# Remote underwater bulldozer

**Who needs it, and why**
- River and reservoir contractors must clear silt and gravel in water too deep for an ordinary dozer and too shallow for a barge.
- They want an unmanned, battery-electric crawler bulldozer, run by radio from up to 200 m away.
- They rent it from site to site and repair it there with a welding set.

**Work targets**
- Works from dry land down to 7 m of water, in a current of 1.5 m/s. IP68. Radio link and satellite position at every depth.
- Moves 5,000 kg of wet spoil a pass, without the current carrying it off.
- Cutting edge takes a push of 265 kN. It lifts 1.0 m, cuts 0.4 m deep, and sets either corner 0.35 m above the other.
- On land: 150 kN of sustained pull, and 6 km/h on firm ground.
- 123 kW of drive power at 650 V; 4 hours at a mean battery draw of 90 kW.
- Mean ground pressure, empty on land: 60 kPa at most. Belly clearance: 350 mm at least.

**Transport**
- On a low-loader: 8.5 m long, 4.2 m wide, 3.3 m high and 35 t at most.

**Must fit**
- CCS Type 2 chargers.
- 35 t shackles, front and rear.
- Emergency stop to ISO 13849, category 3.

**Volume and cost**
- 4 machines a year.
- Works cost under €1.5 million each; product tooling under €60,000 in all.

**The maker**
- A heavy-plate fabricator with its own machine shop.
- It can't grind gear teeth, and buys plate only in stock thicknesses.

# The design

## Keeping contact, and keeping the sea out

1. **A rigid mast carries the aerials.** Radio and satellite signals don't pass through water. A towed buoy would keep them dry, but its line snags in a current, and its position isn't the blade's. A 216 mm tube reaches 8.1 m, so the aerials stand 1.1 m out of 7 m of water. Three stays hold it at about 5.3 m. It parts at flanges 2.94 and 5.48 m up, for the road. An air hose runs down beside it to a compressor that keeps the hull above the water's pressure.

2. **Five dry rooms, not one.** One large hull would save joints, but a single leak would then drown everything. The hull holds the machinery, a front box and a rear housing hold the batteries, and two side housings hold the electrics and the thermal unit. Each housing is a tub and a lid of S355 plate. A 4 mm rubber band is squeezed to 3 mm beside a steel shim, so the bolts pull up on steel. On the front box, 9.5 mm plate spans 490 mm between rib and end. Under 5.95 m of water (0.058 MPa) it sees 0.058 × 490² / (2 × 9.53²) = 77 MPa.

3. **High voltage stays dry.** An electric motor at each sprocket would waste less power, but would take 650 V out to the wettest, hardest-knocked places. One 123 kW motor drives a tandem pump inside the hull, and only oil, coolant and 24 V lines go out to the working gear. The 650 V cables meet water only in the gaps of 55 to 70 mm between the dry rooms.

4. **Six equal battery packs.** 4 h at 90 kW needs 360 kWh. Six packs of 75 kWh give 450. Three sit ahead of the machinery and three behind it, for balance.

## Pushing as hard as the ground allows

5. **Final drive.** At 30 t and a grip of 0.9, the tracks can push 265 kN.
   - A 200 cm³ motor gives 955 N m at 300 bar. Through 41.8:1 at 92% that is 36.8 kN m a side, or 176 kN of pull on the sprockets' 417 mm radius. At 450 bar it is 264 kN.
   - A spur pair (14:100) comes first. A last stage of one more spur pair would put about 150 kN on one mesh, so three planets share it inside an 82-tooth ring that is part of the hub.
   - Pinion, sun and planets are hobbed and then hardened, and 0.3 mm of backlash takes up the distortion that can't be ground out. Bull gear and ring are cut in steel that comes quenched and tempered.
   - The motor shifts to 112 cm³ for 7 km/h.
   - The hub runs on two taper roller bearings, 180 × 280 mm, behind a floating face seal rated at 3 bar. The water brings 0.7.

6. **Tracks.** Shoes 900 mm wide on 3.24 m of ground give 5.8 m². Narrower stock shoes of 600 mm would give about 80 kPa. In reverse at rated pull each idler takes two runs of 88 kN, 176 kN in all; its recoil spring is fitted at 200 kN and stays shut. An equalizer bar lets the frames swing about 1.5° each way, so both tracks stay on the bed.

## Holding the spoil in a current

7. **Blade with a closing apron.** A plain blade loses its heap to the current. A scraper bowl keeps it, but needs length behind the edge. Here a curved apron swings down in front of the blade, and their sides meet along a seam with 8 to 13 mm of play. Two 100/60 cylinders pull 211 kN on an arm of 0.34 m: 72 kN m, against about 11 kN m to raise the apron itself. The rest breaks it free of spoil.

8. **Arms outside the tracks.** Inside arms would need the room that the hull takes. At 1,690 mm from the middle, the 254 × 152 mm box arms clear the shoes by 64 mm. Each ends in a ball on an 85 mm chromed journal. At half the push, with the right ball at the end of its 28 mm float, the journal sees 132 kN × 70.5 mm, or 155 MPa.

9. **Lift.** Two 100/60 cylinders at 210 bar pull 211 kN. Their lever about the balls is 2.23 m at the floor and 1.95 m at the top, so the least moment is 411 kN m. Spoil (49 kN at 3.75 m) with blade, arms and apron (47 kN at about 2.9 m) needs 320.

10. **Tilt.** The left arm is braced solid to the blade, and a 140/70 cylinder hinges the right one. Its 144 kN m on an arm of 2.83 m makes 51 kN. Half the loaded weight is 48.

## Stopping a machine with nobody on board

11. **Stop chain.** Two stop buttons and a radio stop receiver lie in series in both channels of a safety relay. Either channel cuts the 650 V and sets the spring-applied brakes. The receiver has its own aerial, and the stop loop its own cables.

12. **Lines.** Most cross sealed walls through expanding rubber transits. The apron's hoses run inside the arms for part of their way, out of reach of stones.

## Making four a year

- **Structure:** S355 stock plate, cut, bent and welded. It needs no press tools and can be repaired on site. Cutting edges, idler treads and sprocket segments are 450 HB wear steel.
- **Shoes:** cast alloy steel, 88 a machine. At 352 a year the pattern pays.
- **Fairings:** three formed ASA skins, open to the water. They need one form each, and 15 mm holes for their M10 bolts, under wide washers, let them grow in the sun.
- **Pins and bushes:** one 60 mm greased joint serves most of the blade, apron and cylinders.
- **Bought:** packs, motors, pump, valves, cylinders, chains, bearings and face seals.

## Order of assembly

1. Weld the hull and nose.
2. Build each gear-case cover on the bench. The bull gear slides into mesh from the side and then keeps the pinion in. Bolt on the cover, motor, hub, planets and ring.
3. Pin in the equalizer; fit the cooler, main motor, pump and shelf.
4. Fit the front box, trunk lid, and side and rear housings.
5. Slide on the track frames, wind on the chains, bolt on the shoes.
6. Fit yokes, fairings and mast.
7. Hang the arms, lift cylinders, blade, brace, tilt cylinder and apron.

For service, oil filler and filter lie under a deck hatch and a manhole. Two belly covers open the hull from below.

## Check against the brief

| Target | Verdict |
|---|---|
| 7 m of water | Met by height: aerials 1.1 m clear |
| 1.5 m/s current | Mast met: about 15 MPa at its foot even with slack stays. Spoil loss to be tested |
| IP68; 200 m radio range | To be tested |
| 5,000 kg | Lift met, 411 against 320 kN m. The heap's volume, about 3 m³, is to be tested |
| 265 kN at the edge | To be tested: 155 MPa in the journals with the push in the middle, and an estimated 120 MPa in the lip gussets. Fatigue at the journals' shoulders, with the push on one corner, must be worked out first |
| Lift 1.0 m, cut 0.4 m | Met: 1.26 and 0.54 m |
| Corner 0.35 m | Travel met: 2.83 m × sin 8.6° = 0.42 m between the arms. With a full load it is to be tested, since 51 kN against 48 leaves little for friction; that must be worked out, and the cylinder enlarged if it exceeds 3 kN |
| 150 kN; 6 km/h | Speed met: 7 km/h. Pull not shown: 176 kN at the sprockets, less about 15 kN of rolling drag (5% of the weight), leaves 161 on firm ground, but drag and efficiency are guesses. Both must be measured; if they eat the 11 kN, the rated 300 bar must rise |
| 123 kW, 650 V; 4 h | Power met: as rated. Time not shown: 5 h on the nominal charge, but 4 h on 80% of it leaves nothing for ageing. The packs' supplier must state their usable charge when aged; under 360 kWh they must grow |
| 60 kPa; 350 mm | Pressure met: 53 kPa. Clearance missed: 430 mm under the belly, but the hull sides reach down to 190 mm round the final drives. Before release, sprockets and final drives must sit 350 − 190 = 160 mm higher. The chain then leaves the ground sooner, so its length, its room under the deck and the ground pressure have to be worked out again. The model still has the sprockets and final drives in their low position |
| Transport size | Met: 7.3 × 3.8 × 3.0 m, mast off |
| 35 t | Rated 30 t; pieces add up to about 31.5 t. To be weighed |
| CCS Type 2; shackles | Fit met: the inlet suits the Type 2 plug, and the eyes' 60 mm holes the 57 mm pin of a 35 t shackle. The eyes' welds are still to be calculated |
| Category 3 stop | Relay and receiver are rated for it; the whole chain is to be validated |
| Cost and tooling | Not costed: quotes must come in before release. Stock plate, unground gears, simple forms and bought hydraulics serve them |

**Weak spots**
- Under water the sealed rooms carry much of the weight. About 17 t is left on the bed, so grip, not the drive, limits the pull to roughly 150 kN.
- A push wholly on one corner can double the journal's 155 MPa.
- With a full load the mean ground pressure is 61 kPa, and more at the front.
- At full tilt one way the apron opens only 57°, not 70°.
- The sun's flanks bear about 1,190 MPa at rated torque with unground teeth, and the bull gear's 1,030 MPa without case-hardening; their life must be tested. Quenched and tempered steel endures only about 750, so the bull gear would pit early: its flanks must be hardened before release.
- The brakes can't be released from outside, so a dead machine is dragged out on locked tracks. The buyer must be asked whether that will do, or a release port added.
- Main motor, pump and inverter come out only with the mast and trunk lid off.

design.py (build123d, millimetres) builds the pieces and their assembly, and ends with product, the parts list, where each made piece names the folder of its shop programs. Its other words: bodies: what moves as one, the first standing still; joins: how the copies of a body hold; joints: a tree, each at 0 in the pose drawn; stops: copies that meet at the end of a range; loops: pins that close a linkage; couples: gears, screws, belts and cables; rolls: how it runs on the floor; springs: their two ends; cables: drawn only; order: each copy with the way it comes from, and how far; show: about six seconds of the product at work; along: threaded on before the wire is fixed; yearly: how many are made in a year; spec: the ratings, loads, sizes and flows of such a product; drives: what moves each axis; tools: tool points with their payload; tolerances: datums, sizes and fits that matter, by piece. Part 1 of 8:

FILE: design.py
"""Underwater battery-electric crawler bulldozer with an apron. The front is -x, the left side -y, the floor z = 0."""

import math
from collections import namedtuple
from functools import cache

from build123d import *


# ---------------------------------------------------------------- arithmetic for the sizes

Teeth = namedtuple("Teeth", "module count shift pressure", defaults=(0, 20))
Journal = namedtuple("Journal", "d bush room end seal_bore seal")  # a wheel's diameters, from its axle out


def polar(r, angle, centre=(0, 0)):
    return (centre[0] + r * math.cos(math.radians(angle)), centre[1] + r * math.sin(math.radians(angle)))


def heading(a, b):
    return math.degrees(math.atan2(b[1] - a[1], b[0] - a[0]))


def circle_of(count, r, first=0, centre=(0, 0)):
    return [polar(r, first + 360 * k / count, centre) for k in range(count)]


def grid(xs, ys):
    return [(x, y) for x in xs for y in ys]


def corners_of(length, width, centre=(0, 0)):
    return grid((centre[0] - length / 2, centre[0] + length / 2), (centre[1] - width / 2, centre[1] + width / 2))


def spread(first, last, count):
    return [first + (last - first) * k / (count - 1) for k in range(count)]


def box_corners(x0, x1, y0, y1, r=0):
    return [(x0, y0, r), (x1, y0, r), (x1, y1, r), (x0, y1, r)]


def beside(line, gap, closed=False):
    """The corners of a line that runs at that distance to the left of the given one."""
    out = []
    for k, here in enumerate(line):
        a = heading(line[k - 1], here) if k or closed else heading(here, line[1])
        b = heading(here, line[(k + 1) % len(line)]) if k < len(line) - 1 or closed else a
        turn = (b - a + 180) % 360 - 180
        out.append(polar(gap / math.cos(math.radians(turn / 2)), a + turn / 2 + 90, here))
    return out


def row_round(corners, gap, pitch, margin=60):
    """Bolt places along each side of an anticlockwise outline, gap outside it."""
    line = beside(corners, -gap, closed=True)
    return [polar(s, heading(a, b), a) for a, b in zip(line, line[1:] + line[:1])
            for s in spread(margin, math.dist(a, b) - margin, max(2, round((math.dist(a, b) - 2 * margin) / pitch) + 1))]


def sleeve(bore, d, length, edge=1):
    return [(bore, 0, edge), (d, 0, edge), (d, length, edge), (bore, length, edge)]


def sealed_bush(bore, d, length):
    """A bush's profile, with a seat for a wiper in each end."""
    seat = bore + 2 * WIPER
    return [(seat, 0, 0.5), (d + PRESS, 0, 1), (d + PRESS, length, 1), (seat, length, 0.5), (seat, length - WIPER), (bore, length - WIPER), (bore, WIPER), (seat, WIPER)]


def pin_profile(d, fork):
    return [(0, 0), (d - PIN_PLAY, 0, 2), (d - PIN_PLAY, fork + PIN_SPARE, 2), (0, fork + PIN_SPARE)]


def swivel_housing(bore, seat, d):
    return [(seat, 0, 1), (d, 0, 1), (d, SWIVEL_L, 1), (seat, SWIVEL_L, 1), (seat, SWIVEL_L - 85), (bore, SWIVEL_L - 85), (bore, 85), (seat, 85)]


def bushed_shell(journal, half, outside):
    """A wheel's profile, with seats for a seal and a bush in each end of its bore, and the oil's room between them."""
    floor = half - SEAL_DEPTH
    end = [(journal.seal, half, 1), (journal.seal, floor), (journal.bush, floor, 0.5), (journal.bush, floor - BUSH_L - 2), (journal.room, floor - BUSH_L - 2)]
    return [*outside, *end, *[(d, -z, *edge) for d, z, *edge in end[::-1]]]


def flanged_bush(journal):
    seat, flange, face = journal.bush + PRESS, journal.seal_bore - 2, ROLLER_SEAL_L - END_PLAY
    return [(journal.d, -BUSH_L, 1), (seat, -BUSH_L, 1), (seat, 0), (flange, 0), (flange, face), (journal.d, face, 1)]


def axle_profile(journal, half, below, above, root=None):
    """A wheel's axle between faces that stand half from its middle; its ends reach so far past them, and the lower may be a thicker root."""
    z, d, low, high = half + SEAL_DEPTH, journal.d - PIN_PLAY, (root or journal.end) + PRESS, journal.end + PRESS
    shoulder = [(low, -z, 1), (d, -z)] if root else [(low, -z), (d, -z, 1)]
    return [(0, -half - below), (low, -half - below, 1), *shoulder, (d, z, 1), (high, z), (high, half + above, 1), (0, half + above)]


def flank(teeth, backlash, root, tip, points):
    """(radius, half the tooth's angle) up an involute."""
    pressure = math.radians(teeth.pressure)
    base = teeth.module * teeth.count / 2 * math.cos(pressure)
    half = (math.pi / 2 + 2 * teeth.shift * math.tan(pressure) - backlash / teeth.module) / teeth.count + math.tan(pressure) - pressure
    rolls = spread(math.sqrt(max((root / base) ** 2 - 1, 0)), math.sqrt((tip / base) ** 2 - 1), points)
    return [(base * math.hypot(1, roll), math.degrees(half - roll + math.atan(roll))) for roll in rolls]


def tip_diameter(teeth):
    return teeth.module * (teeth.count + 2 + 2 * teeth.shift)


def centre_distance(small, large):
    return small.module * (small.count + large.count) / 2


def toothed(teeth, play, small, large, points):
    """The corners of a spline or a toothed hole between two diameters; it reaches the larger on +x, and is wider there by play."""
    side = flank(teeth, -play, small / 2, large / 2, points)
    return [polar(r, 360 * k / teeth.count + way * h) for k in range(teeth.count) for way in (-1, 1) for r, h in side[::-way]]


# ---------------------------------------------------------------- sizes

UP, DOWN, FORE, AFT, LEFT, RIGHT = (0, 0, 1), (0, 0, -1), (-1, 0, 0), (1, 0, 0), (0, -1, 0), (0, 1, 0)
STANDING, HANGING = (Align.CENTER, Align.CENTER, Align.MIN), (Align.CENTER, Align.CENTER, Align.MAX)

# Points of the side view are (x, z); a name in _W is measured out from the machine's middle; turned profiles are (diameter, z, chamfer).

# Plate thicknesses in stock.
T3, T5, T6, T8, T10, T13, T16, T19, T25, T38, T51, T76, T102, T152 = 3.04, 4.76, 6.35, 7.94, 9.53, 12.7, 15.88, 19.05, 25.4, 38.1, 50.8, 76.2, 101.6, 152.4
GROUND = 0.4  # comes off each joint face of the gear cases

# Bolts are A4-80 up to M12 and class 10.9 above; all go in with thread locker.
THREAD_PITCH, FINE_PITCH = {3: 0.5, 10: 1.5, 12: 1.75, 16: 2, 20: 2.5, 24: 3, 48: 5}, 1.5
CLEAR = {10: 11, 12: 13.5, 16: 17.5, 20: 22, 24: 25}
HEXAGON = {10: (16, 6.4), 12: (18, 7.5), 16: (24, 10), 20: (30, 12.5), 24: (36, 15), 48: (75, 30)}  # ISO 4017: across flats, head
NUT_HEIGHT = {16: 14.8, 20: 18, 24: 12, 48: 38}
WASHER_M24 = (44, 4)  # ISO 7089: outside, thickness
COUNTERBORE = 28  # takes an M12 head and its socket
CENTRE = [(0, 0)]
DOWEL_D, DOWEL_L, DOWEL_TIGHT, DOWEL_FREE = 16, 60, 15.97, 16.03
WELD_GAP = 0.2  # a cut hole is so much larger than what is welded into it
TOOLING, DEEP_TOOLING = 6, 8  # holes that screw a large plate to the mill's table
SIDES = {-1: "left", 1: "right"}

# Each cover is bolted down on a steel shim; inside the shim and its bolts a rubber band is squeezed by a quarter
SHIM, GASKET, GASKET_W, GASKET_ROOM = T3, 4, 8, 3
BONDED_SEAL = {20: (20.7, 28, 1.5), 24: (24.7, 32, 2)}

# Ways for oil and grease: a plug or nipple M16x1.5, the depth of its thread, and a cross hole
PLUG_D, PLUG_L, PLUG_THREAD, CROSS_HOLE = 16, 10, 14, 5

# One pin joint for blade, apron, cylinders and guides: grease goes in through the pin, and out under a wiper in each end of the bush.
# An eye has 2 of end play, which takes up the scatter of its welded fork.
PIN_D, PIN_PLAY, PIN_SPARE, FORK_GAP, EYE_D, EYE_W, BUSH_D, FLAG_REACH, LUG_REACH = 60, 0.2, 32, 72, 110, 70, 75, 56, 105
FORK_W = FORK_GAP + 2 * T38
PRESS, BEARING_FIT, WIPER = 0.08, 0.05, 4
PIN = pin_profile(PIN_D, FORK_W)
EYE_BOSS = sleeve(BUSH_D, EYE_D, EYE_W)
EYE_BUSH = sealed_bush(PIN_D, BUSH_D, EYE_W)

# The equalizer's pivot is a larger one: 49 MPa on its bush when the blade pries with 534 kN on it
SADDLE_PIN_D, SADDLE_BUSH_D, SADDLE_EYE_D, SADDLE_EYE_W, SADDLE_GAP, SADDLE_FLAG = 90, 105, 140, 120, 121, 75
SADDLE_W = SADDLE_GAP + 2 * T38
EQUALIZER_PIN = pin_profile(SADDLE_PIN_D, SADDLE_W)
EQUALIZER_BOSS = sleeve(SADDLE_BUSH_D, SADDLE_EYE_D, SADDLE_EYE_W)
EQUALIZER_BUSH = sealed_bush(SADDLE_PIN_D, SADDLE_BUSH_D, SADDLE_EYE_W)

# The swivel of each lift yoke
SWIVEL_D, SWIVEL_BORE, SWIVEL_SEAT, SWIVEL_OD, SWIVEL_L, SWIVEL_THRUST, SWIVEL_BUTT = 120, 127, 140, 180, 370, 8, 152
SWIVEL_REACH = SWIVEL_L + 2 * SWIVEL_THRUST + 0.5
SWIVEL_BOLTS = circle_of(3, 36)
SWIVEL_STUB = [(0, -76), (SWIVEL_BUTT, -76, 2), (SWIVEL_BUTT, 0, 1), (SWIVEL_D - PIN_PLAY, 0), (SWIVEL_D - PIN_PLAY, SWIVEL_REACH, 2), (0, SWIVEL_REACH)]
SWIVEL_HOUSING = swivel_housing(SWIVEL_BORE, SWIVEL_SEAT, SWIVEL_OD)
SWIVEL_BUSH = [(SWIVEL_D, -80, 1), (SWIVEL_SEAT + PRESS, -80, 1), (SWIVEL_SEAT + PRESS, 0), (162, 0), (162, SWIVEL_THRUST, 1), (SWIVEL_D + 2 * WIPER, SWIVEL_THRUST, 0.5),
               (SWIVEL_D + 2 * WIPER, SWIVEL_THRUST - WIPER), (SWIVEL_D, SWIVEL_THRUST - WIPER)]

# The pivot of each track frame: a stub, butt-welded to the hull's cross tube; 210 MPa under peak pull, weight and 88 kN of side load
PIVOT_D, PIVOT_BORE, PIVOT_SEAT, PIVOT_FLANGE, PIVOT_OD, PIVOT_TUBE, PIVOT_COLLAR, PIVOT_BLEND = 150, 158.75, 168, 184, 196, 203.2, 32, 4
PIVOT_STUB = [(0, -76), (SWIVEL_BUTT, -76, 2), (SWIVEL_BUTT, -PIVOT_COLLAR), (PIVOT_TUBE, -PIVOT_COLLAR, 20), (PIVOT_TUBE, 0, 1), (PIVOT_D - PIN_PLAY, 0, PIVOT_BLEND),
              (PIVOT_D - PIN_PLAY, SWIVEL_REACH, 2), (0, SWIVEL_REACH)]
PIVOT_HOUSING, PIVOT_BOLTS = swivel_housing(PIVOT_BORE, PIVOT_SEAT, PIVOT_OD), circle_of(4, 52)
PIVOT_BUSH = [(PIVOT_D, -80, 1), (PIVOT_SEAT + PRESS, -80, 1), (PIVOT_SEAT + PRESS, 0), (PIVOT_FLANGE, 0), (PIVOT_FLANGE, SWIVEL_THRUST, 1), (PIVOT_D, SWIVEL_THRUST, PIVOT_BLEND + 1)]
PIVOT_OIL_WAY, PIVOT_OIL_HOLE = 100, 7  # it runs in oil between two seals, filled to the plug in its cap; a way so deep leads past the outer bush

# Tapped boss that carries rails and guards on the sealed walls.
BOSS_D, BOSS_L = 31.75, 45

# Hull: the dry machinery room behind the bulkhead, with a trunk between the side housings.
HULL_W, KEEL_Z, FLOOR_Z, DECK_Z, TRUNK_Z = 579, 430, 455, 1370, 2386
BULKHEAD_X, TRUNK_X, FLOOR_END, STERN_X, STERN_KNEE, STERN_FOOT = 260, 1560, 2280, 2850, 1150, 2420
HULL_IN = HULL_W - T25
TRUNK_W = HULL_IN + T16
TRUNK_PLAN = box_corners(BULKHEAD_X, TRUNK_X, -TRUNK_W, TRUNK_W)
TRUNK_BOLTS = row_round(TRUNK_PLAN, -38, 200, 70)
TRUNK_TOP = TRUNK_Z + T38 + SHIM + T25
LID_PORTS = [(700, -240), (900, -200), (1050, -240)]  # depth sensor, the air's relief valve and the bilge outlet
BELLY, LID_MANHOLE, MANHOLE_D, MANHOLE_RIM, MANHOLE_BOLTS = [(700, 0), (1750, 0)], (800, 100), 380, 490, circle_of(8, 220)
BELLY_RING = 550  # the belly covers lie sunk in the floor on rings, and their bolt heads in the covers
SPROCKET, FRAME_PIVOT, EQUALIZER_X = (1855, 605), (1270, 596), -400
# Each eye takes a 35 t shackle, to drag the machine out on locked tracks or lash it down; those on the chin stand 190 clear of the shoes
TOW_EYE, TOW_ANGLE, NOSE_EYE, NOSE_EYE_W, SHACKLE_HOLE = (2760, 760), 165, (-2010, 540), 420, 60
FENDER_PLAN = [(230, TRUNK_W), (TRUNK_X, TRUNK_W), (TRUNK_X, 1225), (490, 1225), (230, 830)]
FENDER_GUSSETS, DECK_W = (262, 900, 1480), 900
SIDE_FEET, REAR_FEET = grid((600, 1250), (730, 1110)), grid((1850, 2500), (-780, 780))
STEP_D, STEP_PATH = 31.75, [(190, 640), (190, 850), (465, 1285), (1170, 1285)]
STEP_TABS = [((190, 700), 0), ((600, 1285), -90), ((1100, 1285), -90)]

# Nose: a flooded frame with the oil cooler, the grilles and the lift yokes.
NOSE_X, NOSE_BACK, RAIL_TOP, SILL_Z, GRILLE_TOP, NOSE_TOP = -1955, -1482, 800, 1145, 1875, 2135
SILL_X, SILL_KNEE, SILL_R = -1259, 1350, 300
GRILLE_X, GRILLE_FOOT = -1945, 760
CHIN, CHIN_R = [(GRILLE_X, GRILLE_FOOT), (GRILLE_X, 620), (-1790, 440), (-1100, 440)], 40
GRILLE_W, GRILLE_H, GRILLE_Y, GRILLE_Z = 530, 1040, 272, 1335
GRILLE_HOLE, GRILLE_PITCH, GRILLE_ROW = 30, 52, 30
GRILLE_BOLTS, GRILLE_HINGES = grid((-247, 247), (-498, 0, 498)), (-435, 435)
YOKE, YOKE_W, YOKE_WEB_W, NOSE_BEAM_X = (-1738, 2025), 600, 340, -1560
COOLER_AT, COOLER_SIZE, ANODES, ANODE_SIZE = (-1810, 0), (800, 160, 1000), [(-1640, -150), (-1640, 150)], (180, 90, 50)
FAN_D, FAN_Z, FAN_BLADES, FAN_PITCH, FAN_RING, FAN_MOTOR_D, FAN_PORTS = 650, 490, 7, 28, 110, 110, (135, 165, 195)
FAN_ROTOR = [(0, 80), (30, 80), (30, 135), (70, 135), (70, 195), (0, 195)]
FAN_BAR, FAN_BAR_PITCH = 3, 13  # of its finger guard
BEARERS, BEARER, BEARER_HOLE, LEDGE_H = (-1100, -130), 76.2, 28, 60  # the battery box's bearers land on ledges; shims, picked to suit, fill the play at their ends
BEARER_W = HULL_IN - T5
HOSE_HOLE = (60, 900)
EQUALIZER_W, EQUALIZER_END, EQUALIZER_CROWN, SADDLE_HALF = 955, 55, 300, 135
GUIDE_X, GUIDE_BLOCK = -270, 110  # a block on each track frame runs in a slot of the hull and keeps the track straight

# Transits: five or three cables or hoses through a wall
TRANSIT_D, LINE_D, TRANSIT_WAYS, SERVICE_WAYS = 100, 20, circle_of(5, 30, 90), circle_of(3, 28, 90)
FRONT_SERVICE, SIDE_SERVICE = (-330, 975), (700, 1860)
FRONT_TRANSIT, REAR_TRANSIT, SIDE_TRANSIT = (0, 1370), (-420, 1780), (900, 1800)
STOP_GLAND = (1480, 1930)  # the stop loop has a gland of its own in each side wall
HOSE_TRANSITS, SENSOR_TRANSIT = [(280, 865), (360, 975), (440, 865)], (-470, 880)
BED_Z, SHELF_Z, SHELF_BOLTS = 720, 1505, grid((420, 910, 1400), (-473, 473))

# At rated torque the flanks of the pinion bear 1030 MPa, and those of the sun 1190.
BACKLASH, SHIFT = 0.3, 0.3  # the backlash takes up what hardening moves, since the teeth stay unground
PINION_TEETH, BULL_TEETH = Teeth(5, 14, SHIFT), Teeth(5, 100, -SHIFT)
SUN_TEETH, PLANET_TEETH, RING_TEETH = Teeth(6, 14, SHIFT), Teeth(6, 34, -SHIFT), Teeth(6, 82, -SHIFT)
SPUR_CENTRES, PLANET_CENTRES = centre_distance(PINION_TEETH, BULL_TEETH), centre_distance(SUN_TEETH, PLANET_TEETH)
PLANETS = circle_of(3, PLANET_CENTRES)
PAD_PILOT, PAD_DEPTH, PILOT_PLAY, PAD_BOLTS = 152.4, 12.7, 0.2, [(0, -114.3), (0, 114.3)]  # SAE J744 D two-bolt pad
SAE_TEETH, SPLINE_END = Teeth(3.175, 13, pressure=30), 75  # SAE J744 D shaft: ANSI B92.1 involute spline, 13 teeth, 8/16 pitch, side fit
SAE_SPLINE, SAE_SOCKET = toothed(SAE_TEETH, -0.04, 37, 43.7, 4), toothed(SAE_TEETH, 0.08, 38.4, 44.6, 4)
SPLINE_FLOOR = SPLINE_END + 3  # of the sockets, from the pad
JOINTING, JOINTING_GAP = 0.5, 0.44  # the gear cases' fibre gaskets, free and bolted up
RING_T, COVER_T, FLANGE_T, CAGE_T = T152 - 2 * GROUND, T51 - 2 * GROUND, T76 - 2 * GROUND, T76 - GROUND

# Gear case, and the pinion between its two bearings; the pinion is drawn from the motor's pad.
CASE_D, CASE_BORE, CASE_W, CASE_BOLTS = 800, 690, 696, circle_of(24, 373, 7.5)
CASE_DOWELS, OIL_PLUGS = circle_of(2, 373, 90), [polar(315, 30), polar(315, 180)]
CASE_TOOLING = circle_of(6, 380, 15)  # under the ring, so no oil reaches them
COVER_W = CASE_W + T51 + RING_T + JOINTING_GAP
PINION_BEARING, TAIL_BEARING = (65, 100, 46), (50, 80, 40)  # bore, outside, width
PINION_START, PINION_SPAN, PINION_TAIL, PINION_NECK, PINION_BORE = PAD_DEPTH + 0.3, (106, 186), COVER_W - CASE_W, 58, 38
# Both inner rings turn under the tooth load and are pressed on; the outer rings float in H7 seats, between the motor's pilot and the cover.
LIGHT_FIT = 0.02
PINION_JOURNALS, PINION_COLLAR = (PINION_BEARING[0] + 0.03, TAIL_BEARING[0] + LIGHT_FIT), PINION_START + PINION_BEARING[2]
PINION_COLLAR_END = PINION_COLLAR + 6  # short, so that the bull gear passes it on its way into mesh
PINION = [(0, SPLINE_END + 8), (PINION_BORE, SPLINE_END + 8), (PINION_BORE, PINION_START), (PINION_JOURNALS[0], PINION_START, 1), (PINION_JOURNALS[0], PINION_COLLAR),
          (72, PINION_COLLAR), (72, PINION_COLLAR_END), (PINION_NECK, PINION_COLLAR_END), (PINION_NECK, PINION_SPAN[0]), *[(tip_diameter(PINION_TEETH), z, 1) for z in PINION_SPAN],
          (PINION_NECK, PINION_SPAN[1]), (PINION_NECK, PINION_TAIL), (PINION_JOURNALS[1], PINION_TAIL), (PINION_JOURNALS[1], PINION_TAIL + TAIL_BEARING[2], 1), (0, PINION_TAIL + TAIL_BEARING[2])]
TRAVEL_MOTOR_L, MOTOR_PORT_W = 420, CASE_W - 355

# Spindle and hub: a ground spacer between the cones sets the bearings' preload, and six bolts clamp cones, spacer and cage solid.
GAUGE_W = 1100
SPINDLE_START, SPINDLE_W, SPINDLE_FLANGE = COVER_W + 18, COVER_W + COVER_T, 30
SPINDLE_BOLTS, SPINDLE_ROOT, SPINDLE_BORE, SPINDLE_FLATS = circle_of(20, 140), 220, 101.6, 152
SPINDLE_HEXAGON = circle_of(6, SPINDLE_FLATS / math.sqrt(3), 30)
CONE_D, CUP_D, TAPER_W, TAPERS = 180, 280, 64, (1006, 1146)  # taper roller bearings 32036
CUP_SEAT, CONE_SEAT = CUP_D - PRESS, CONE_D - 0.07
CONE_SPACER = sleeve(CONE_D + 0.2, 204, TAPERS[1] - TAPERS[0] - 2 * TAPER_W, 0.5)
RETAINER_D, RETAINER_SUNK, RETAINER_BOLTS = 184, 27, circle_of(6, 68, 30)
RETAINER_W = TAPERS[1] + CAGE_T - RETAINER_SUNK
SPINDLE_END = RETAINER_W - 0.5
HUB_SEAL_BORE, HUB_SEAL_D, HUB_SEAL_L, HUB_SEAL_W, LABYRINTH = 284, 320, 38, SPINDLE_W + SPINDLE_FLANGE, 2
SEAL_HOUSING_D, SEAL_BOLTS, BARREL_START = 430, circle_of(8, 194), HUB_SEAL_W + (HUB_SEAL_L + LABYRINTH) / 2
HUB_D, BARREL_D, HUB_BORE, HUB_BOLTS, HUB_DOWELS = 600, 340, 504, circle_of(24, 280, 7.5), circle_of(3, 280, 45)
FLANGE_W, FLANGE_RECESSES, DRAIN_Z = GAUGE_W + T76 / 2, {432: 40, HUB_BORE: 26}, FLANGE_T - 16
RING_W = FLANGE_W + FLANGE_T + JOINTING_GAP
RING_GAPS = [polar(math.hypot(*p), heading((0, 0), p) + 180 / RING_TEETH.count) for p in toothed(RING_TEETH, 0.4, 478, 503.4, 3)]

# The bull gear runs between a bearing in the case's back and one in the spindle, 210 apart, with 13 and 16 kN at rated torque; shoulders shut both in.
BULL_W, BULL_BOLTS, SLEEVE_D, SLEEVE_SEAT, SLEEVE_BEARING = CASE_W + PINION_SPAN[0] + 2, circle_of(8, 80), 110, 150, 40
BULL_DOWELS, SLEEVE_START, SLEEVE_END = circle_of(2, 80, 22.5), BULL_W + T76, SPINDLE_START + SLEEVE_BEARING
STUB_FLANGE_W, STUB_W = BULL_W - 20, CASE_W + T51 - TAIL_BEARING[2] + 0.3
BULL_LIFT, BULL_ASIDE = 40, 25  # so far off its seat the gear clears its dowels, and the pinion's front bearing
SPINDLE = [(SLEEVE_SEAT - LIGHT_FIT, SPINDLE_START, 1), (SPINDLE_ROOT, SPINDLE_START, 1), (SPINDLE_ROOT, SPINDLE_W), *[(HUB_SEAL_D - PILOT_PLAY, w, 1) for w in (SPINDLE_W, HUB_SEAL_W)],
           (SPINDLE_ROOT, HUB_SEAL_W, 5), (SPINDLE_ROOT, TAPERS[0], 2), (CONE_SEAT, TAPERS[0]), (CONE_SEAT, SPINDLE_END, 1), (SPINDLE_BORE, SPINDLE_END),
           (SPINDLE_BORE, SLEEVE_END + 5), (138, SLEEVE_END + 5), (138, SLEEVE_END), (SLEEVE_SEAT - LIGHT_FIT, SLEEVE_END)]
HUB_BARREL = [(HUB_SEAL_D, BARREL_START, 1), (BARREL_D, BARREL_START, 1), (BARREL_D, FLANGE_W + 25, 2), (CUP_SEAT, FLANGE_W + 25, 1), (CUP_SEAT, TAPERS[1] - TAPER_W), (254, TAPERS[1] - TAPER_W),
              (254, TAPERS[0] + TAPER_W), (CUP_SEAT, TAPERS[0] + TAPER_W), (CUP_SEAT, HUB_SEAL_W + HUB_SEAL_L, 1), (HUB_SEAL_D, HUB_SEAL_W + HUB_SEAL_L)]
BULL_HUB = [(78, SLEEVE_START), (196, SLEEVE_START, 1), (196, SLEEVE_START + 26, 1), (124, SLEEVE_START + 26), (124, SPINDLE_START), (SLEEVE_D + LIGHT_FIT, SPINDLE_START),
            (SLEEVE_D + LIGHT_FIT, SLEEVE_END + 2, 1), (78, SLEEVE_END + 2, 2)]
BULL_STUB = [(0, STUB_W), (TAIL_BEARING[0] + LIGHT_FIT, STUB_W, 1), *[(d, STUB_W + TAIL_BEARING[2]) for d in (TAIL_BEARING[0] + LIGHT_FIT, 60)], (100, STUB_FLANGE_W),
             (196, STUB_FLANGE_W, 1), (196, BULL_W, 1), (40, BULL_W), (40, BULL_W - 16), (0, BULL_W - 16)]

# Planet cage: two cheeks on three welded posts carry each pin at both ends.
CAGE_D, CAGE_HUB, CAGE_STEP, CAGE_FLATS, CAGE_POST, POST_R = 424, 260, 31, 416, (44.45, 88.9, 114.5), 176
PLANET_BEARING, PIN_SUNK = (70, 110, 54), 35
PLANET_PIN_D, PLANET_BORE, PLANET_FACE = PLANET_BEARING[0], PLANET_BEARING[1] - BEARING_FIT, 2 * PLANET_BEARING[2]
CAGE_W = TAPERS[1] + CAGE_T
PLANET_W = CAGE_W + (CAGE_POST[2] - PLANET_FACE) / 2
PLANET = sleeve(PLANET_BORE, tip_diameter(PLANET_TEETH), PLANET_FACE)
PLANET_PIN = [(0, -PIN_SUNK), (PLANET_PIN_D - 0.04, -PIN_SUNK, 1), (PLANET_PIN_D - 0.04, CAGE_POST[2] + T25, 1), (0, CAGE_POST[2] + T25)]
QUILL_TEETH, SUN_NECK, SUN_SPANS = Teeth(4, 20, 0.25), 70, [(SLEEVE_START, SLEEVE_END - 5), (PLANET_W - 1, PLANET_W + PLANET_FACE + 1)]
SUN_SPLINE_D = tip_diameter(QUILL_TEETH)
SUN_SPLINE = toothed(QUILL_TEETH, -0.1, 79, SUN_SPLINE_D + 0.2, 5)
SUN_SHAFT = [(0, SLEEVE_START), (SUN_SPLINE_D, SLEEVE_START, 2), (SUN_SPLINE_D, SUN_SPANS[0][1]), (SUN_NECK, SUN_SPANS[0][1]), (SUN_NECK, SUN_SPANS[1][0]),
             (tip_diameter(SUN_TEETH), SUN_SPANS[1][0]), (tip_diameter(SUN_TEETH), SUN_SPANS[1][1], 1), (0, SUN_SPANS[1][1])]

# Sprocket: 24 teeth in three segments; the chain's bushings lie in every second gap.
CHAIN_PITCH, SPROCKET_TEETH, SEGMENTS, TOOTH_SEAT, TOOTH_FLANK = 216, 24, 3, 36.1, 25
SPROCKET_R = CHAIN_PITCH / 2 / math.sin(2 * math.pi / SPROCKET_TEETH)
SEGMENT_BOLTS = [polar(245, angle) for angle in spread(7.5, 112.5, 8)]

# Tracks.
LINKS, CHAIN_Z, SHOE_SEAT, CHAIN_RAIL, SHOE_T, SHOE_W = 44, 135, 63, 57, 14, 900
SHOE_BOLTS = grid((78, 138), (-75, 75))
SPOT_FACE_D, SHOE_GRIP = 42, 12.5  # each bolt's head bears on a spot face, which leaves so much of the shoe
SHOE = [(6, -SHOE_SEAT), (204, -SHOE_SEAT), (214, -81, 6), (240, -85), (239, -94, 3), (198, -92, 8), (193, -CHAIN_Z, 3), (179, -CHAIN_Z, 3), (171, -SHOE_SEAT - SHOE_T, 10), (8, -SHOE_SEAT - SHOE_T, 3)]
IDLER, IDLER_R, IDLER_TREAD, IDLER_RIM, IDLER_BORE = (-1627, 525), 390, 635, 680, 530
CHAIN_START, CHAIN_LIFT = (-1570, CHAIN_Z), (1670, CHAIN_Z)
TOP_RUN = [(1555, 1052), (1119, 1098), (830, 1134.5), (330, 1126), (-177, 1141.5), (-573, 1046), (-775, 993), (-973, 956), (-1176, 933), (-1383, 921)]
TRACK_NUT, NUT_SEAT = 30, 27

# Rollers and idlers run in oil on bronze bushes, behind a floating face seal at each end
ROLLERS, ROLLER_Z, ROLLER_HALF = (-1130, -715, -255, 205, 665, 1085, 1355), 300, 122.5
CARRIERS, CARRIER_Z, CARRIER_HALF = (-176, 831), 970, 95
BUSH_L, SHELL_BORE, AXLE_END, END_PLAY, OIL_HOLE_Z = 70, 69.85, 50, 0.5, (35, 5)
ROLLER_SEAL_BORE, ROLLER_SEAL_D, SEAL_DEPTH, SEAL_GAP = 83, 100, 10, 2
ROLLER_SEAL_L = 2 * SEAL_DEPTH + SEAL_GAP
ROLLER_JOURNAL = Journal(PIN_D, BUSH_D, SHELL_BORE, AXLE_END, ROLLER_SEAL_BORE, ROLLER_SEAL_D)
IDLER_JOURNAL = Journal(80, 95, 88.9, 70, 103, 120)  # 106 MPa in reverse and 205 at the recoil stop; its oil hole points down, where the bending is nil
AXLE_HALF, CARRIER_AXLE_HALF = ROLLER_HALF + SEAL_GAP, CARRIER_HALF + SEAL_GAP
ROLLER_TREAD = 2 * (ROLLER_Z - CHAIN_Z - CHAIN_RAIL)
ROLLER = bushed_shell(ROLLER_JOURNAL, ROLLER_HALF, [(120, -ROLLER_HALF), (127, -119), (250, -119, 3), (250, -104), (ROLLER_TREAD, -104), (ROLLER_TREAD, 104), (250, 104), (250, 119, 3), (127, 119), (120, ROLLER_HALF)])
CARRIER = bushed_shell(ROLLER_JOURNAL, CARRIER_HALF, [(200, -CARRIER_HALF, 5), (200, -44), (224, -40), (224, 40), (200, 44), (200, CARRIER_HALF, 5)])
IDLER_HUB = bushed_shell(IDLER_JOURNAL, ROLLER_HALF, [(150, -ROLLER_HALF, 2), (150, ROLLER_HALF, 2)])
ROLLER_BUSH, IDLER_BUSH = flanged_bush(ROLLER_JOURNAL), flanged_bush(IDLER_JOURNAL)
COLLAR_BOLTS, COLLAR_EAR, COLLAR_R, CARRIER_CAP_L = (-84, 84), 30, 60, 35
ROLLER_AXLE, IDLER_AXLE = [axle_profile(journal, AXLE_HALF, 38, 38) for journal in (ROLLER_JOURNAL, IDLER_JOURNAL)]
CARRIER_ROOT = 65  # pressed through its pedestal and bolted from behind: at peak pull its edge bears 72 MPa, less than the fit's 100
CARRIER_AXLE = axle_profile(ROLLER_JOURNAL, CARRIER_AXLE_HALF, T76, CARRIER_CAP_L, CARRIER_ROOT)
CARRIER_CAP = [(ROLLER_SEAL_D, 0, 1), (160, 0, 1), (160, CARRIER_CAP_L - 5, 3), (130, CARRIER_CAP_L - 5), (130, CARRIER_CAP_L, 2), (AXLE_END, CARRIER_CAP_L, 1), (AXLE_END, SEAL_DEPTH, 1), (ROLLER_SEAL_D, SEAL_DEPTH)]

# Track frames.
BAR, BAR_V, BAR_Z, BAR_ENDS = 44.45, 125, 360, (-1790, 1460)
FRAME_V = BAR_V + BAR
FRAME_OUT = FRAME_V + T16
SKIRT_Z, HORN_Z, FRAME_TOP, FRAME_END, GUARD_TOP = 320, 660, 750, 1490, 805
FRAME_FRONT = [(-560, FRAME_TOP), (-600, HORN_Z), (-1250, HORN_Z), (-1340, 520), (-1340, SKIRT_Z)]
FRAME_BULKHEADS = (-280, 41, 880)  # two stand behind the ends of the trunnion pad
PIVOT_W = GAUGE_W - SWIVEL_L / 2 - SWIVEL_THRUST
PIVOT_TUBE_W = PIVOT_W - PIVOT_COLLAR
CAP_BOLTS, CAP_SEAT, CAP_H = circle_of(6, 120), 16, 52
PIVOT_CAP = [(202, 0), (278, 0), (278, 24), (236, CAP_H), (0, CAP_H), (0, 40), (186, 40), (186, 7.7), (202, 7.7)]  # the step in its mouth squeezes the outer seal
REAR_GUARD, FRONT_GUARD, GUARD_Z, GUARD_RIBS = (850, FRAME_END), (-1250, 330), 135, (900, 1190, 1265)
SHROUD_R, STRAP_BOLTS = 315, grid((1325, 1415), (430, 770))
SPLICE_BOLTS, COVER_TOP, COVER_HALF, COVER_TAIL = [(1520, 285), (1535, 230), (1550, 175)], 805, 95, -350
TRUNNION, TRUNNION_BOLTS = (-110, 500), circle_of(12, 122, 15)

# A rib along each roller rail and a tie between the rails stiffen the idler's fork: under 200 MPa of bending with 88 kN of side load on one horn
HORN_RIB, FRAME_TIE_X = [(BAR_ENDS[0], 0), (-320, 0), (-320, 20), (-850, 130, 200), (-1250, 130, 200), (BAR_ENDS[0], 20)], (ROLLERS[0] + ROLLERS[1]) / 2

# Idler recoil: the spring is caged on the adjuster's tie rod before it goes in. In reverse the rated pull loads it with 176 kN
RECOIL, RECOIL_Z, GUIDE_Z, SLIDE_END, SEAT_X = 60, 550, 605, -1270, -575
SPRING_D, SPRING_WIRE, SPRING_COILS, SPRING_FITTED, SPRING_FREE = 270, 60, 6, 560, 647  # 200 kN fitted; 340 kN and 840 MPa at the stop
SPRING_END, SEAT_BOLTS = SEAT_X - T38, circle_of(2, 90)
TIE_ROD_D, TIE_THREAD = 48, 125  # the nut is fully on before it meets the free spring
ADJUSTER_L = SEAT_X + TIE_THREAD - SLIDE_END - T51
SLIDE_BOLTS = grid((-AXLE_HALF - T38 / 2, AXLE_HALF + T38 / 2), (470, 560))

# Sealed housings: each is a tub and a lid with a gasket between bolted flanges.
FLANGE_OUT, FLANGE_IN, FLANGE_BOLT, RIB_T, RIB_DEPTH, SHELL_R, WALL_R = 38, 35, 20, T25, 50, 40, 25
FLANGE_Z = SHIM / 2 + T25
BOX_X, BOX_SPLIT, BOX_HALF, BOX_W, BOX_H, BOX_RIBS = -625, 1750, 815, 512, 700, (-300, 0, 300)
BOX_PLAN = box_corners(-BOX_HALF, BOX_HALF, -BOX_W, BOX_W)
BEARER_Z = BOX_SPLIT - BOX_H - BEARER / 2
FILLER_X, FILLER_BOLTS, HANDRAIL_X, HANDRAIL_Z, TAB_REACH = -1210, grid((-1368,), (1333, 1637, 1892, 2250)), (-986, 160), 2330, 40
SPLIT_Z, ROOF_Z, CHINE = 2000, 2455, 80
TUB_Z = DECK_Z + T25 + T51
SIDE_FRONT, SIDE_BACK, SIDE_IN, BODY_W, SIDE_CORNER = 265, 1535, 625, 1210, [(505, 1210), (265, 835)]
SIDE_PLAN = [(SIDE_FRONT, SIDE_IN), (SIDE_BACK, SIDE_IN), (SIDE_BACK, BODY_W), *SIDE_CORNER]
SIDE_WALL = SIDE_PLAN[2:] + SIDE_PLAN[:1]
LID_WALL = ROOF_Z - T10 - SPLIT_Z - FLANGE_Z
HATCHES, HATCH_Z, HATCH_L, HATCH_H, HATCH_BOSS = (720, 1235), 1700, 400, 330, 190
DOGS = grid((-178, 178), (-95, 95))
HATCH_BOLTS = DOGS + grid((-105, 0, 105), (-143, 143))
HANDLE_D, HANDLE_PATH = 15.875, [(-150, 0, 0), (-150, 0, 70), (-20, 0, 70), (-20, 0, 0)]
GRAB_AT, GRAB_Z, GRAB_D, BUTTON_AT, BUTTON_Z = 255, (1576, 2364), 22.225, 120, (1860, 1772)
GRAB_PATH = [(0, GRAB_Z[0] + 28, 0), (0, GRAB_Z[0] + 28, 70), (0, GRAB_Z[1] - 28, 70), (0, GRAB_Z[1] - 28, 0)]
REAR_X, REAR_HALF, REAR_RIBS = 2180, 560, (-760, -250, 250, 760)
REAR_PLAN = box_corners(-BODY_W, BODY_W, -REAR_HALF, REAR_HALF)
RAIL_LINE = [(BODY_W + BOSS_L + T10, 2280), (BODY_W + BOSS_L + T10, 2490), (1155, 2680)]
RAIL_LEAN, RAIL_EYE = heading(*RAIL_LINE[1:]) - 90, 30
RAIL_BOLT_Z, SIDE_RAIL, REAR_RAIL = 2325, (525, 1535), (1630, 2730)
GUARD_BOLTS = [(1730, 1575), (2250, 1575), (2700, 1860)]

# The dogged hatch swings forward on a hinge, whose straps are welded on while it is dogged down; a padlock links two eyes at its rear edge
HINGE, HINGE_R, HINGE_STRAP_Z, HINGE_PIN_L, HASP, HASP_REACH = (-240, 62), 22, 30, 120, HATCH_L / 2 + 50, 45
HINGE_LUG_Z = HINGE_STRAP_Z + T13 + END_PLAY

# Each housing has a relief valve on a welded pad, and a leak probe on its floor
VENT_D, VENT_FLANGE, VENT_BOLTS, SIDE_VENT, REAR_VENT_Z = 180, 12, circle_of(4, 72, 45), (1100, 800), 1780
PROBE_T, PROBE_REACH, PROBE_H, RACK_PROBE, SIDE_PROBE = 15, 40, 35, (760, 330), (430, 760)

# Battery: two racks of three packs, each on eight captive mounts that let it sway 4 of the 10 that it has all round
PACK_L, PACK_W, PACK_H, PACK_Z, PACK_BOLTS, RACK_SHIFT = 1400, 800, 270, (-320, -35, 250), (-640, 0, 640), -60
PACK_SOCKETS = grid((-200, -100, 0, 100, 200), (-60, 60))
LUGS, DAMPER_PAIR, DAMPER_W, DAMPER_D, DAMPER_H, LUG = (-525, 525), (-45, 45), 452, 75, 50, 76.2
MOUNT_D, TAB_W = 64, 420
DAMPERS = grid([x + u for x in LUGS for u in DAMPER_PAIR], (-DAMPER_W, DAMPER_W))

# Bought machinery and electrics: (length, width, height) and the middle of each foot plate
FOOT_T, FOOT_REACH, SOCKET_D, SOCKET_H = 8, 32, 32, 20
MOTOR_X, MOTOR_D, MOTOR_L, MOTOR_AXIS, PUMP_L = 600, 400, 480, 235, 560
MOTOR_FEET = grid((-100, 340), (-250, 250))  # round the centre of mass of motor and pump
ROTOR = [(0, 20), (70, 20), (70, 70), (250, 70), (250, 380), (70, 380), (70, MOTOR_L - 14), (0, MOTOR_L - 14)]
PUMP_ROTOR = [(0, -PAD_DEPTH), (45, -PAD_DEPTH), *[corner for z in (70, 310) for corner in ((45, z), (130, z), (130, z + 170), (45, z + 170))], (45, PUMP_L - 30), (0, PUMP_L - 30)]
MOTOR_Z = BED_Z + T19 + DAMPER_H
SHELF_TOP, TRAY_TOP, COOLER_Z = SHELF_Z + T13, TUB_Z + T10 + T13, 820
PDU_AT, PDU_SIZE = (620, -290), (400, 260, 170)
INVERTER_AT, INVERTER_SIZE = (1210, -270), (400, 280, 150)
TANK_AT, TANK_SIZE, FILTER_AT = (1230, 230), (420, 420, 840), (890, 130)
VALVE_AT, VALVE_SIZE = (640, 340), (460, 180, 170)
BILGE_AT, BILGE_SIZE = (2130, 0), (140, 140, 200)
IMU_AT, IMU_SIZE = (640, -440), (110, 90, 60)
NODE_AT, NODE_SIZE = (870, -440), (160, 160, 50)
RELAY_AT, RELAY_SIZE = (940, -1020), (140, 100, 110)
RECEIVER_AT, RECEIVER_SIZE = (1240, -85), (180, 80, 70)
CONVERTER_AT, CONVERTER_SIZE = (700, -770), (260, 180, 100)
BACKUP_AT, BACKUP_SIZE = (1140, -770), (280, 180, 220)
THERMAL_AT, THERMAL_SIZE = (900, 1000), (640, 300, 440)
AIR_AT, AIR_SIZE = (1130, 750), (260, 130, 180)
PANEL_W, PORT_SIZE, PORTS = 1100, (120, 130, 70), grid((HATCHES[1] - 70, HATCHES[1] + 70), (HATCH_Z,))  # behind the dogged hatch; the bolted one leads to the board
STUD_L = 26  # of fittings that screw through a wall
BOARD_AT, BOARD_L, BOARD_W, BOARD_T, STANDOFF_H = (720, -975), 180, 110, 1.6, 15
BOARD_HOLES = grid((-84, 0, 84), (-49, 49))
BOARD_PLUGS = {"supply": (-64, 44), "contactors": (20, 44), "valves": (58, 44), "leak": (-64, -44), "start": (-24, -44), "safety": (54, -44)}

# Fairings: flooded, formed skins over the nose and the housings.
SKIN, COWL_SKIN, CREASE_R, DRAFT = 5, 6, 14, 3
SKIN_HOLE, SKIN_WASHER = 15, 4  # the skins grow in the sun, and slide under wide washers
BROW, BROW_LEAN, COWL_CREST, COWL_RISE, COWL_END = (-1950, 1880), 16, (-1760, 2545), 15, -1447
COWL_W, COWL_LEAN, CHEEK_W, CHEEK_Z, COWL_CUT, CHEEK_HOLE = 570, 10, 579, 2455, 55, (-1598, 2240)
COWL_BOLT_X, COWL_BOLT_Z = -1610, 1950
HOOD_Z, HOOD_FRONT, HOOD_SEAM, HOOD_W, HOOD_LEAN, HOOD_EDGE, HOOD_CORNER = 2465, -1425, 100, 452, 4, 45, 70
CROWN, CROWN_R, COLLAR_Z = (450, 2885), 7300, 2900
HOOD_PLAN, HOOD_LEANS = [(190, -410), (610, -1070), (1560, -1070), (1560, 1070), (610, 1070), (190, 410)], (25, 30, 8, 30, 25)
HOOD_NOTCHES, NOTCH_L, NOTCH_H = (-635, -130), 380, 50
DECK_HATCH, DECK_HATCH_SIZE = (705, 35), (430, 560, 120)  # over the manhole: length, width, corner
FRONT_BOW_W, FRONT_BOW, REAR_BOW_W, REAR_BOW = 250, (-1150, -150), 380, (650, 1350)

# Mast: it holds antenna and air intake 1 m out of 7 m of water, and comes apart for the road
MAST_X, MAST_D, MAST_WALL, MAST_FOOT, MAST_FLANGE_D = 1240, 215.9, 7.938, 2940, 400
MAST_JOINT, MAST_TOP, EXTENSION_CLIPS = 5480, 8100, (6100, 6800, 7500)  # the flanges over the stays, and all above them
MAST_BOLTS = circle_of(8, 168, 22.5)
CONDUIT_D, CONDUIT_WALL, CONDUIT_OFF, CONDUIT_CLIPS = 60.325, 5, 165, (3200, 3650, 4450, 5230)
AIR_WAY, MAST_GLANDS, COUPLING_H, BARB_L = [(-CONDUIT_OFF, 0)], [(MAST_X, 0), (MAST_X - CONDUIT_OFF, 0)], 60, 25
STAY_D, STAY_LUG, STAY_FORK, STAY_SPREAD = 28.575, 50, 130, 63
FRONT_STAY = [(CONDUIT_OFF + CONDUIT_D / 2 + STAY_LUG, 5300), (1000, 2975)]  # (from the mast's axis, z)
REAR_STAY = [(MAST_D / 2 + STAY_LUG, 5350), (1150, ROOF_Z + STAY_LUG)]

# Push arms, drawn from the trunnion with x along the arm.
ARM_W, ARM_PIN, ARM_DEPTH, ARM_WIDTH, ARM_TUBE = 1690, (-2935, 275), 254, 152.4, (-2680, -200)
ARM_L, ARM_SLOPE = math.dist(ARM_PIN, TRUNNION), heading(ARM_PIN, TRUNNION)
DIAGONAL_W, DIAGONAL_D, DIAGONAL_ENDS = 950, 101.6, (-2330, -2660)
DIAGONAL_SPAN = ARM_W - ARM_WIDTH / 2 - DIAGONAL_W - T51 / 2
DIAGONAL_MITRE = heading((0, 0), (DIAGONAL_SPAN, DIAGONAL_ENDS[0] - DIAGONAL_ENDS[1]))

DIAGONAL_L = DIAGONAL_SPAN / math.cos(math.radians(DIAGONAL_MITRE))
APRON_BASE, BRACE_BASE, BRACE_PIN, LIFT_PIN = (-1767, 672), (-1845, 563), (-2935, 935), (-2935, 710)
HOSE_GUARD, HOSE_GUARD_W = [(200, 170), (200, 410), (-605, 410), (-605, ARM_DEPTH / 2)], 50
GUARD_FEET, GUARD_FOOT, FOOT_BOLTS = (-630, -238), 50, grid((0,), (-25, 25))

# The hoses in an arm are screwed to the junction and to the elbows while these lie off it; their ends pass the arm's holes, and they have 150 to spare
JUNCTION_X, JUNCTION_SIZE, HOSE_OUTLET, HOSE_WAYS, FITTING_HOLE = -410, (210, 96, 125), -1075, (-26, 26, 0), 40
SENSOR_WAYS, OUTLET_BOLTS, ELBOW_STUD, ELBOW_NUT = (JUNCTION_X + 60, HOSE_OUTLET - 105), grid((-48, 48), (0,)), 40, 10
HOSE_PAIR = grid((0,), HOSE_WAYS[:2])
ELBOW_D, ELBOW_PATH, FERRULE_D, FERRULE_L, APRON_PORT = 21.3, [(0, 0, 0), (0, 0, 65), (-70, 0, 65)], 30, 70, -84

# Ball trunnions: each ball has a bronze bush with a wiper in each end, and is greased through its hard-chromed journal.
# At peak push the bush bears 20 MPa, and the journal 155 MPa with the right ball at the end of its float
TRUNNION_W = GAUGE_W + FRAME_OUT + T38
BALL_BORE, BALL_D, BALL_W, RACE_D, RACE_W, FLOAT, SOCKET_END = 100, 140, 85, 160, 55, 28, 101
TRUNNION_D, TRUNNION_NECK, TRUNNION_NIPPLE, SOCKET_BORE = 85, 108, ARM_W - 85, 146
SOCKET_BOLTS = circle_of(4, 97, 45)
TRUNNION_PROFILE = [(0, TRUNNION_W), (290, TRUNNION_W, 2), (290, TRUNNION_W + 30, 2), (190, TRUNNION_W + 30), (128, ARM_W - 130), (TRUNNION_NECK, ARM_W - 100), (TRUNNION_NECK, ARM_W - BALL_W / 2),
                    (TRUNNION_D - PIN_PLAY, ARM_W - BALL_W / 2), (TRUNNION_D - PIN_PLAY, ARM_W + BALL_W / 2 + FLOAT, 1), (0, ARM_W + BALL_W / 2 + FLOAT)]
TRUNNION_BUSH = sealed_bush(TRUNNION_D, BALL_BORE, BALL_W)
ARM_SOCKET = [(SOCKET_BORE, -40, 2), (228, -40, 2), (228, SOCKET_END, 2), (RACE_D - BEARING_FIT, SOCKET_END, 1), (RACE_D - BEARING_FIT, -RACE_W / 2), (SOCKET_BORE, -RACE_W / 2)]
RACE_SPACER = sleeve(SOCKET_BORE, RACE_D - 0.2, SOCKET_END - RACE_W / 2)
BALL_SPACER = sleeve(TRUNNION_D + 0.1, TRUNNION_NECK, FLOAT, 0.5)

# Blade.
BLADE_W, HEEL_R = ARM_W + FORK_W / 2, 22
BLADE_BACK, BLADE_TOP, MOLD_CENTRE, MOLD_R, MOLD_FROM, MOLD_TO, MOLD_FOOT = ARM_PIN[0] - LUG_REACH, 1070, (-4060, 800), 950, 18, -33, 225
BLADE_SIDE_W, END_PLATE_FOOT = BLADE_W + T10, 160  # each side stands on the plate that closes the box
BLADE_RIBS, END_RIBS = (728, 866, 1005), (1635, 1745)  # one behind each lug, but the one at 866 between two lugs
LIP_GUSSETS = [k * BLADE_W / 9 for k in range(-8, 9)]  # between the edges' bolts, from the lip to the heel of the box
EDGE_SQUARE, EDGE_SINK = 21, 38  # for the plough bolts' square necks and heads
EDGE_FROM, EDGE_H, EDGE_BOLT, EDGE_BEVEL, EDGE_LAND = 87, 250, 160, 30, 4
EDGE_L = 2 * BLADE_W / 3 - 2
EDGE_BOLTS = [(k - 2.5) * BLADE_W / 9 for k in range(6)]
SPILL_TIP, SPILL_FOOT, SPILL_W = (-2835, 1478), -3110, (820, 1535, 1600)
LIFT_RANGE, TILT_RANGE, APRON_RANGE = [-9.5, 21.5], 8.6, 70

# Apron.
# Its sides clear the moldboard's ends, and its ears the blade's sides, by a thrust washer's thickness. Two such washers locate it on the left; the right pivot floats
APRON_PLAY = T5
APRON_W, EAR_GAP = BLADE_W + APRON_PLAY, FORK_GAP + 2 * APRON_PLAY
EAR_FORK = EAR_GAP + 2 * T38
APRON_PIVOT, EAR_PIN, HUB_R = (-3300, 1130), (-3465, 1613), 165
HUB_ROOM = 2 * HUB_R + 12
WALL_CENTRE, APRON_R, WALL_FROM, WALL_TO = (-3192, 1376), 1390, 213, 257.5
APRON_NOSE, APRON_BEAM, LIFTING_EYE, EAR_FILLER = (-4462, 755, 30), 127, (-4249, 902), [(-3668, 1180), (-3583, 1520)]
BLADE_SEAM = [(-3345, 960), (-3450, 328), (-3352, 130), (-3438, 0)]
BIT_PLUG, BIT_PLUGS, WEAR_PAD = 44, [(-3567, 150), (-3490, 126)], (226.5, 232.5)
PIVOT_CONE = [(62, 0), (316, 0), (316, 14), (240, 50), (170, 50), (170, 38), (62, 38)]
PIVOT_GRIP = EAR_FORK + T25 + T13 + 38
APRON_PIN = [(0, -PIVOT_GRIP), (PIN_D - PIN_PLAY, -PIVOT_GRIP, 2), (PIN_D - PIN_PLAY, 0), (100, 0), (100, 30, 3), (0, 30)]

# Cylinders: bore, rod, outside, and the barrel's ends from its own pin.
LIFT_W, LIFT_CYLINDER, LIFT_CLOSED, GIMBAL_D, GIMBAL_BUSH_D, GIMBAL_HALF = 783, (100, 60, 125, -810, 640), 890, 50, 60, 78
APRON_CYLINDER, APRON_CLOSED = (100, 60, 125, 115, 1030), 1335
TILT_CYLINDER, TILT_CLOSED = (140, 70, 165, 100, 620), 1020
GLAND_L, PISTON_L, CYLINDER_BASE, ROD_BALL = 70, 60, 22, 96

# Each end of the brace is one piece with its eye, and is butt-welded to the tube over its spigot: 110 MPa in shank and weld at the tilt cylinder's 385 kN.
BRACE_L, BRACE_TUBE_L, BRACE_D, BRACE_HEAD = math.dist(BRACE_BASE, BRACE_PIN), 760, 68, 124
BRACE_NECK = (BRACE_L - BRACE_TUBE_L) / 2
BRACE_SHANK = [(0, -58), (BRACE_HEAD, -58, 22), (BRACE_HEAD, 36), (BRACE_D, 85), (BRACE_D, BRACE_NECK - 60), (DIAGONAL_D, BRACE_NECK - 15), (DIAGONAL_D, BRACE_NECK),
               (76, BRACE_NECK), (76, BRACE_NECK + 25, 2), (0, BRACE_NECK + 25)]
BRACE_EYE_W = FORK_GAP - 1  # the brace doesn't swing, so its flats are milled to suit the welded forks
BRACE_LUG, BRACE_BOLTS = (130, 40), grid((-35, 35), (0,))

# Each yoke is one weldment. A cap shuts each trunnion's bush into its cheek, so the 63 kN of a cheek pass through the bore and not through friction.
YOKE_L, YOKE_FACE, CHEEK_BOLTS, YOKE_CAP_EAR, YOKE_CAP_R = 190, YOKE_W + SWIVEL_THRUST + 1 + T76, (-70, 70), 30, 50
YOKE_NIP, GIMBAL_PLAY = 0.2, 0.3  # a cap's bolts draw the gap under it shut and clamp the bush, which leaves the trunnion 0.1 of play
YOKE_TOOLING = grid((-47, 47), (-15,))

# Ways for the hoses, and the ports under the valve block
LIFT_HOSE_HOLE, TILT_HOSE_HOLES = (-1604, 1925), grid((-40, 0, 40), (787,))
SMALL_GROMMET, MIDDLE_GROMMET, LARGE_GROMMET = 25, 64, 110
VALVE_PORTS = [[(x, y) for x in spread(445, 835, 8)] for y in (280, 340, 400)]
HOSE, POWER, SIGNAL, COOLANT, EARTH = "black rubber", "orange plastic", "grey plastic", "blue plastic", "green plastic"


# ---------------------------------------------------------------- sketches and features that many pieces share

def outline(*corners):
    """A face through its corners (x, y); a third number rounds that corner."""
    runs = []
    for before, here, after in zip(corners[-1:] + corners[:-1], corners, corners[1:] + corners[:1]):
        p = Vector(*here[:2])
        if len(here) < 3 or not here[2]:
            runs.append([p])
            continue
        u, v = (Vector(*before[:2]) - p).normalized(), (Vector(*after[:2]) - p).normalized()
        half = math.acos(u.dot(v)) / 2
        leg = here[2] / math.tan(half)
        runs.append([p + u * leg, p + (u + v).normalized() * (here[2] / math.sin(half) - here[2]), p + v * leg])
    edges = []
    for run, following in zip(runs, runs[1:] + runs[:1]):
        if len(run) == 3:
            edges.append(Edge.make_three_point_arc(*run))
        if (run[-1] - following[0]).length > 1e-6:
            edges.append(Edge.make_line(run[-1], following[0]))
    face = Face(Wire(edges))
    return face if face.normal_at().Z > 0 else -face


def rect(x0, x1, y0, y1, r=0):
    return outline(*box_corners(x0, x1, y0, y1, r))


def pad(length, width, r=0, centre=(0, 0)):
    return rect(centre[0] - length / 2, centre[0] + length / 2, centre[1] - width / 2, centre[1] + width / 2, r)


def disc(d, centre=(0, 0)):
    return Face(Wire.make_circle(d / 2, Plane(origin=(*centre, 0))))


def round_end(centre, r, start, end):
    """Corners for outline() that follow a circle from one angle to another."""
    count = math.ceil(abs(end - start) / 120)
    step = (end - start) / count
    return [(*polar(r / math.cos(math.radians(step / 2)), start + step * (k + 0.5), centre), r) for k in range(count)]


def arc_line(centre, r, start, end):
    """A clockwise arc for strip(): the rolled plate lies outside it."""
    return [polar(r, start, centre), *round_end(centre, r, start, end), polar(r, end, centre)]
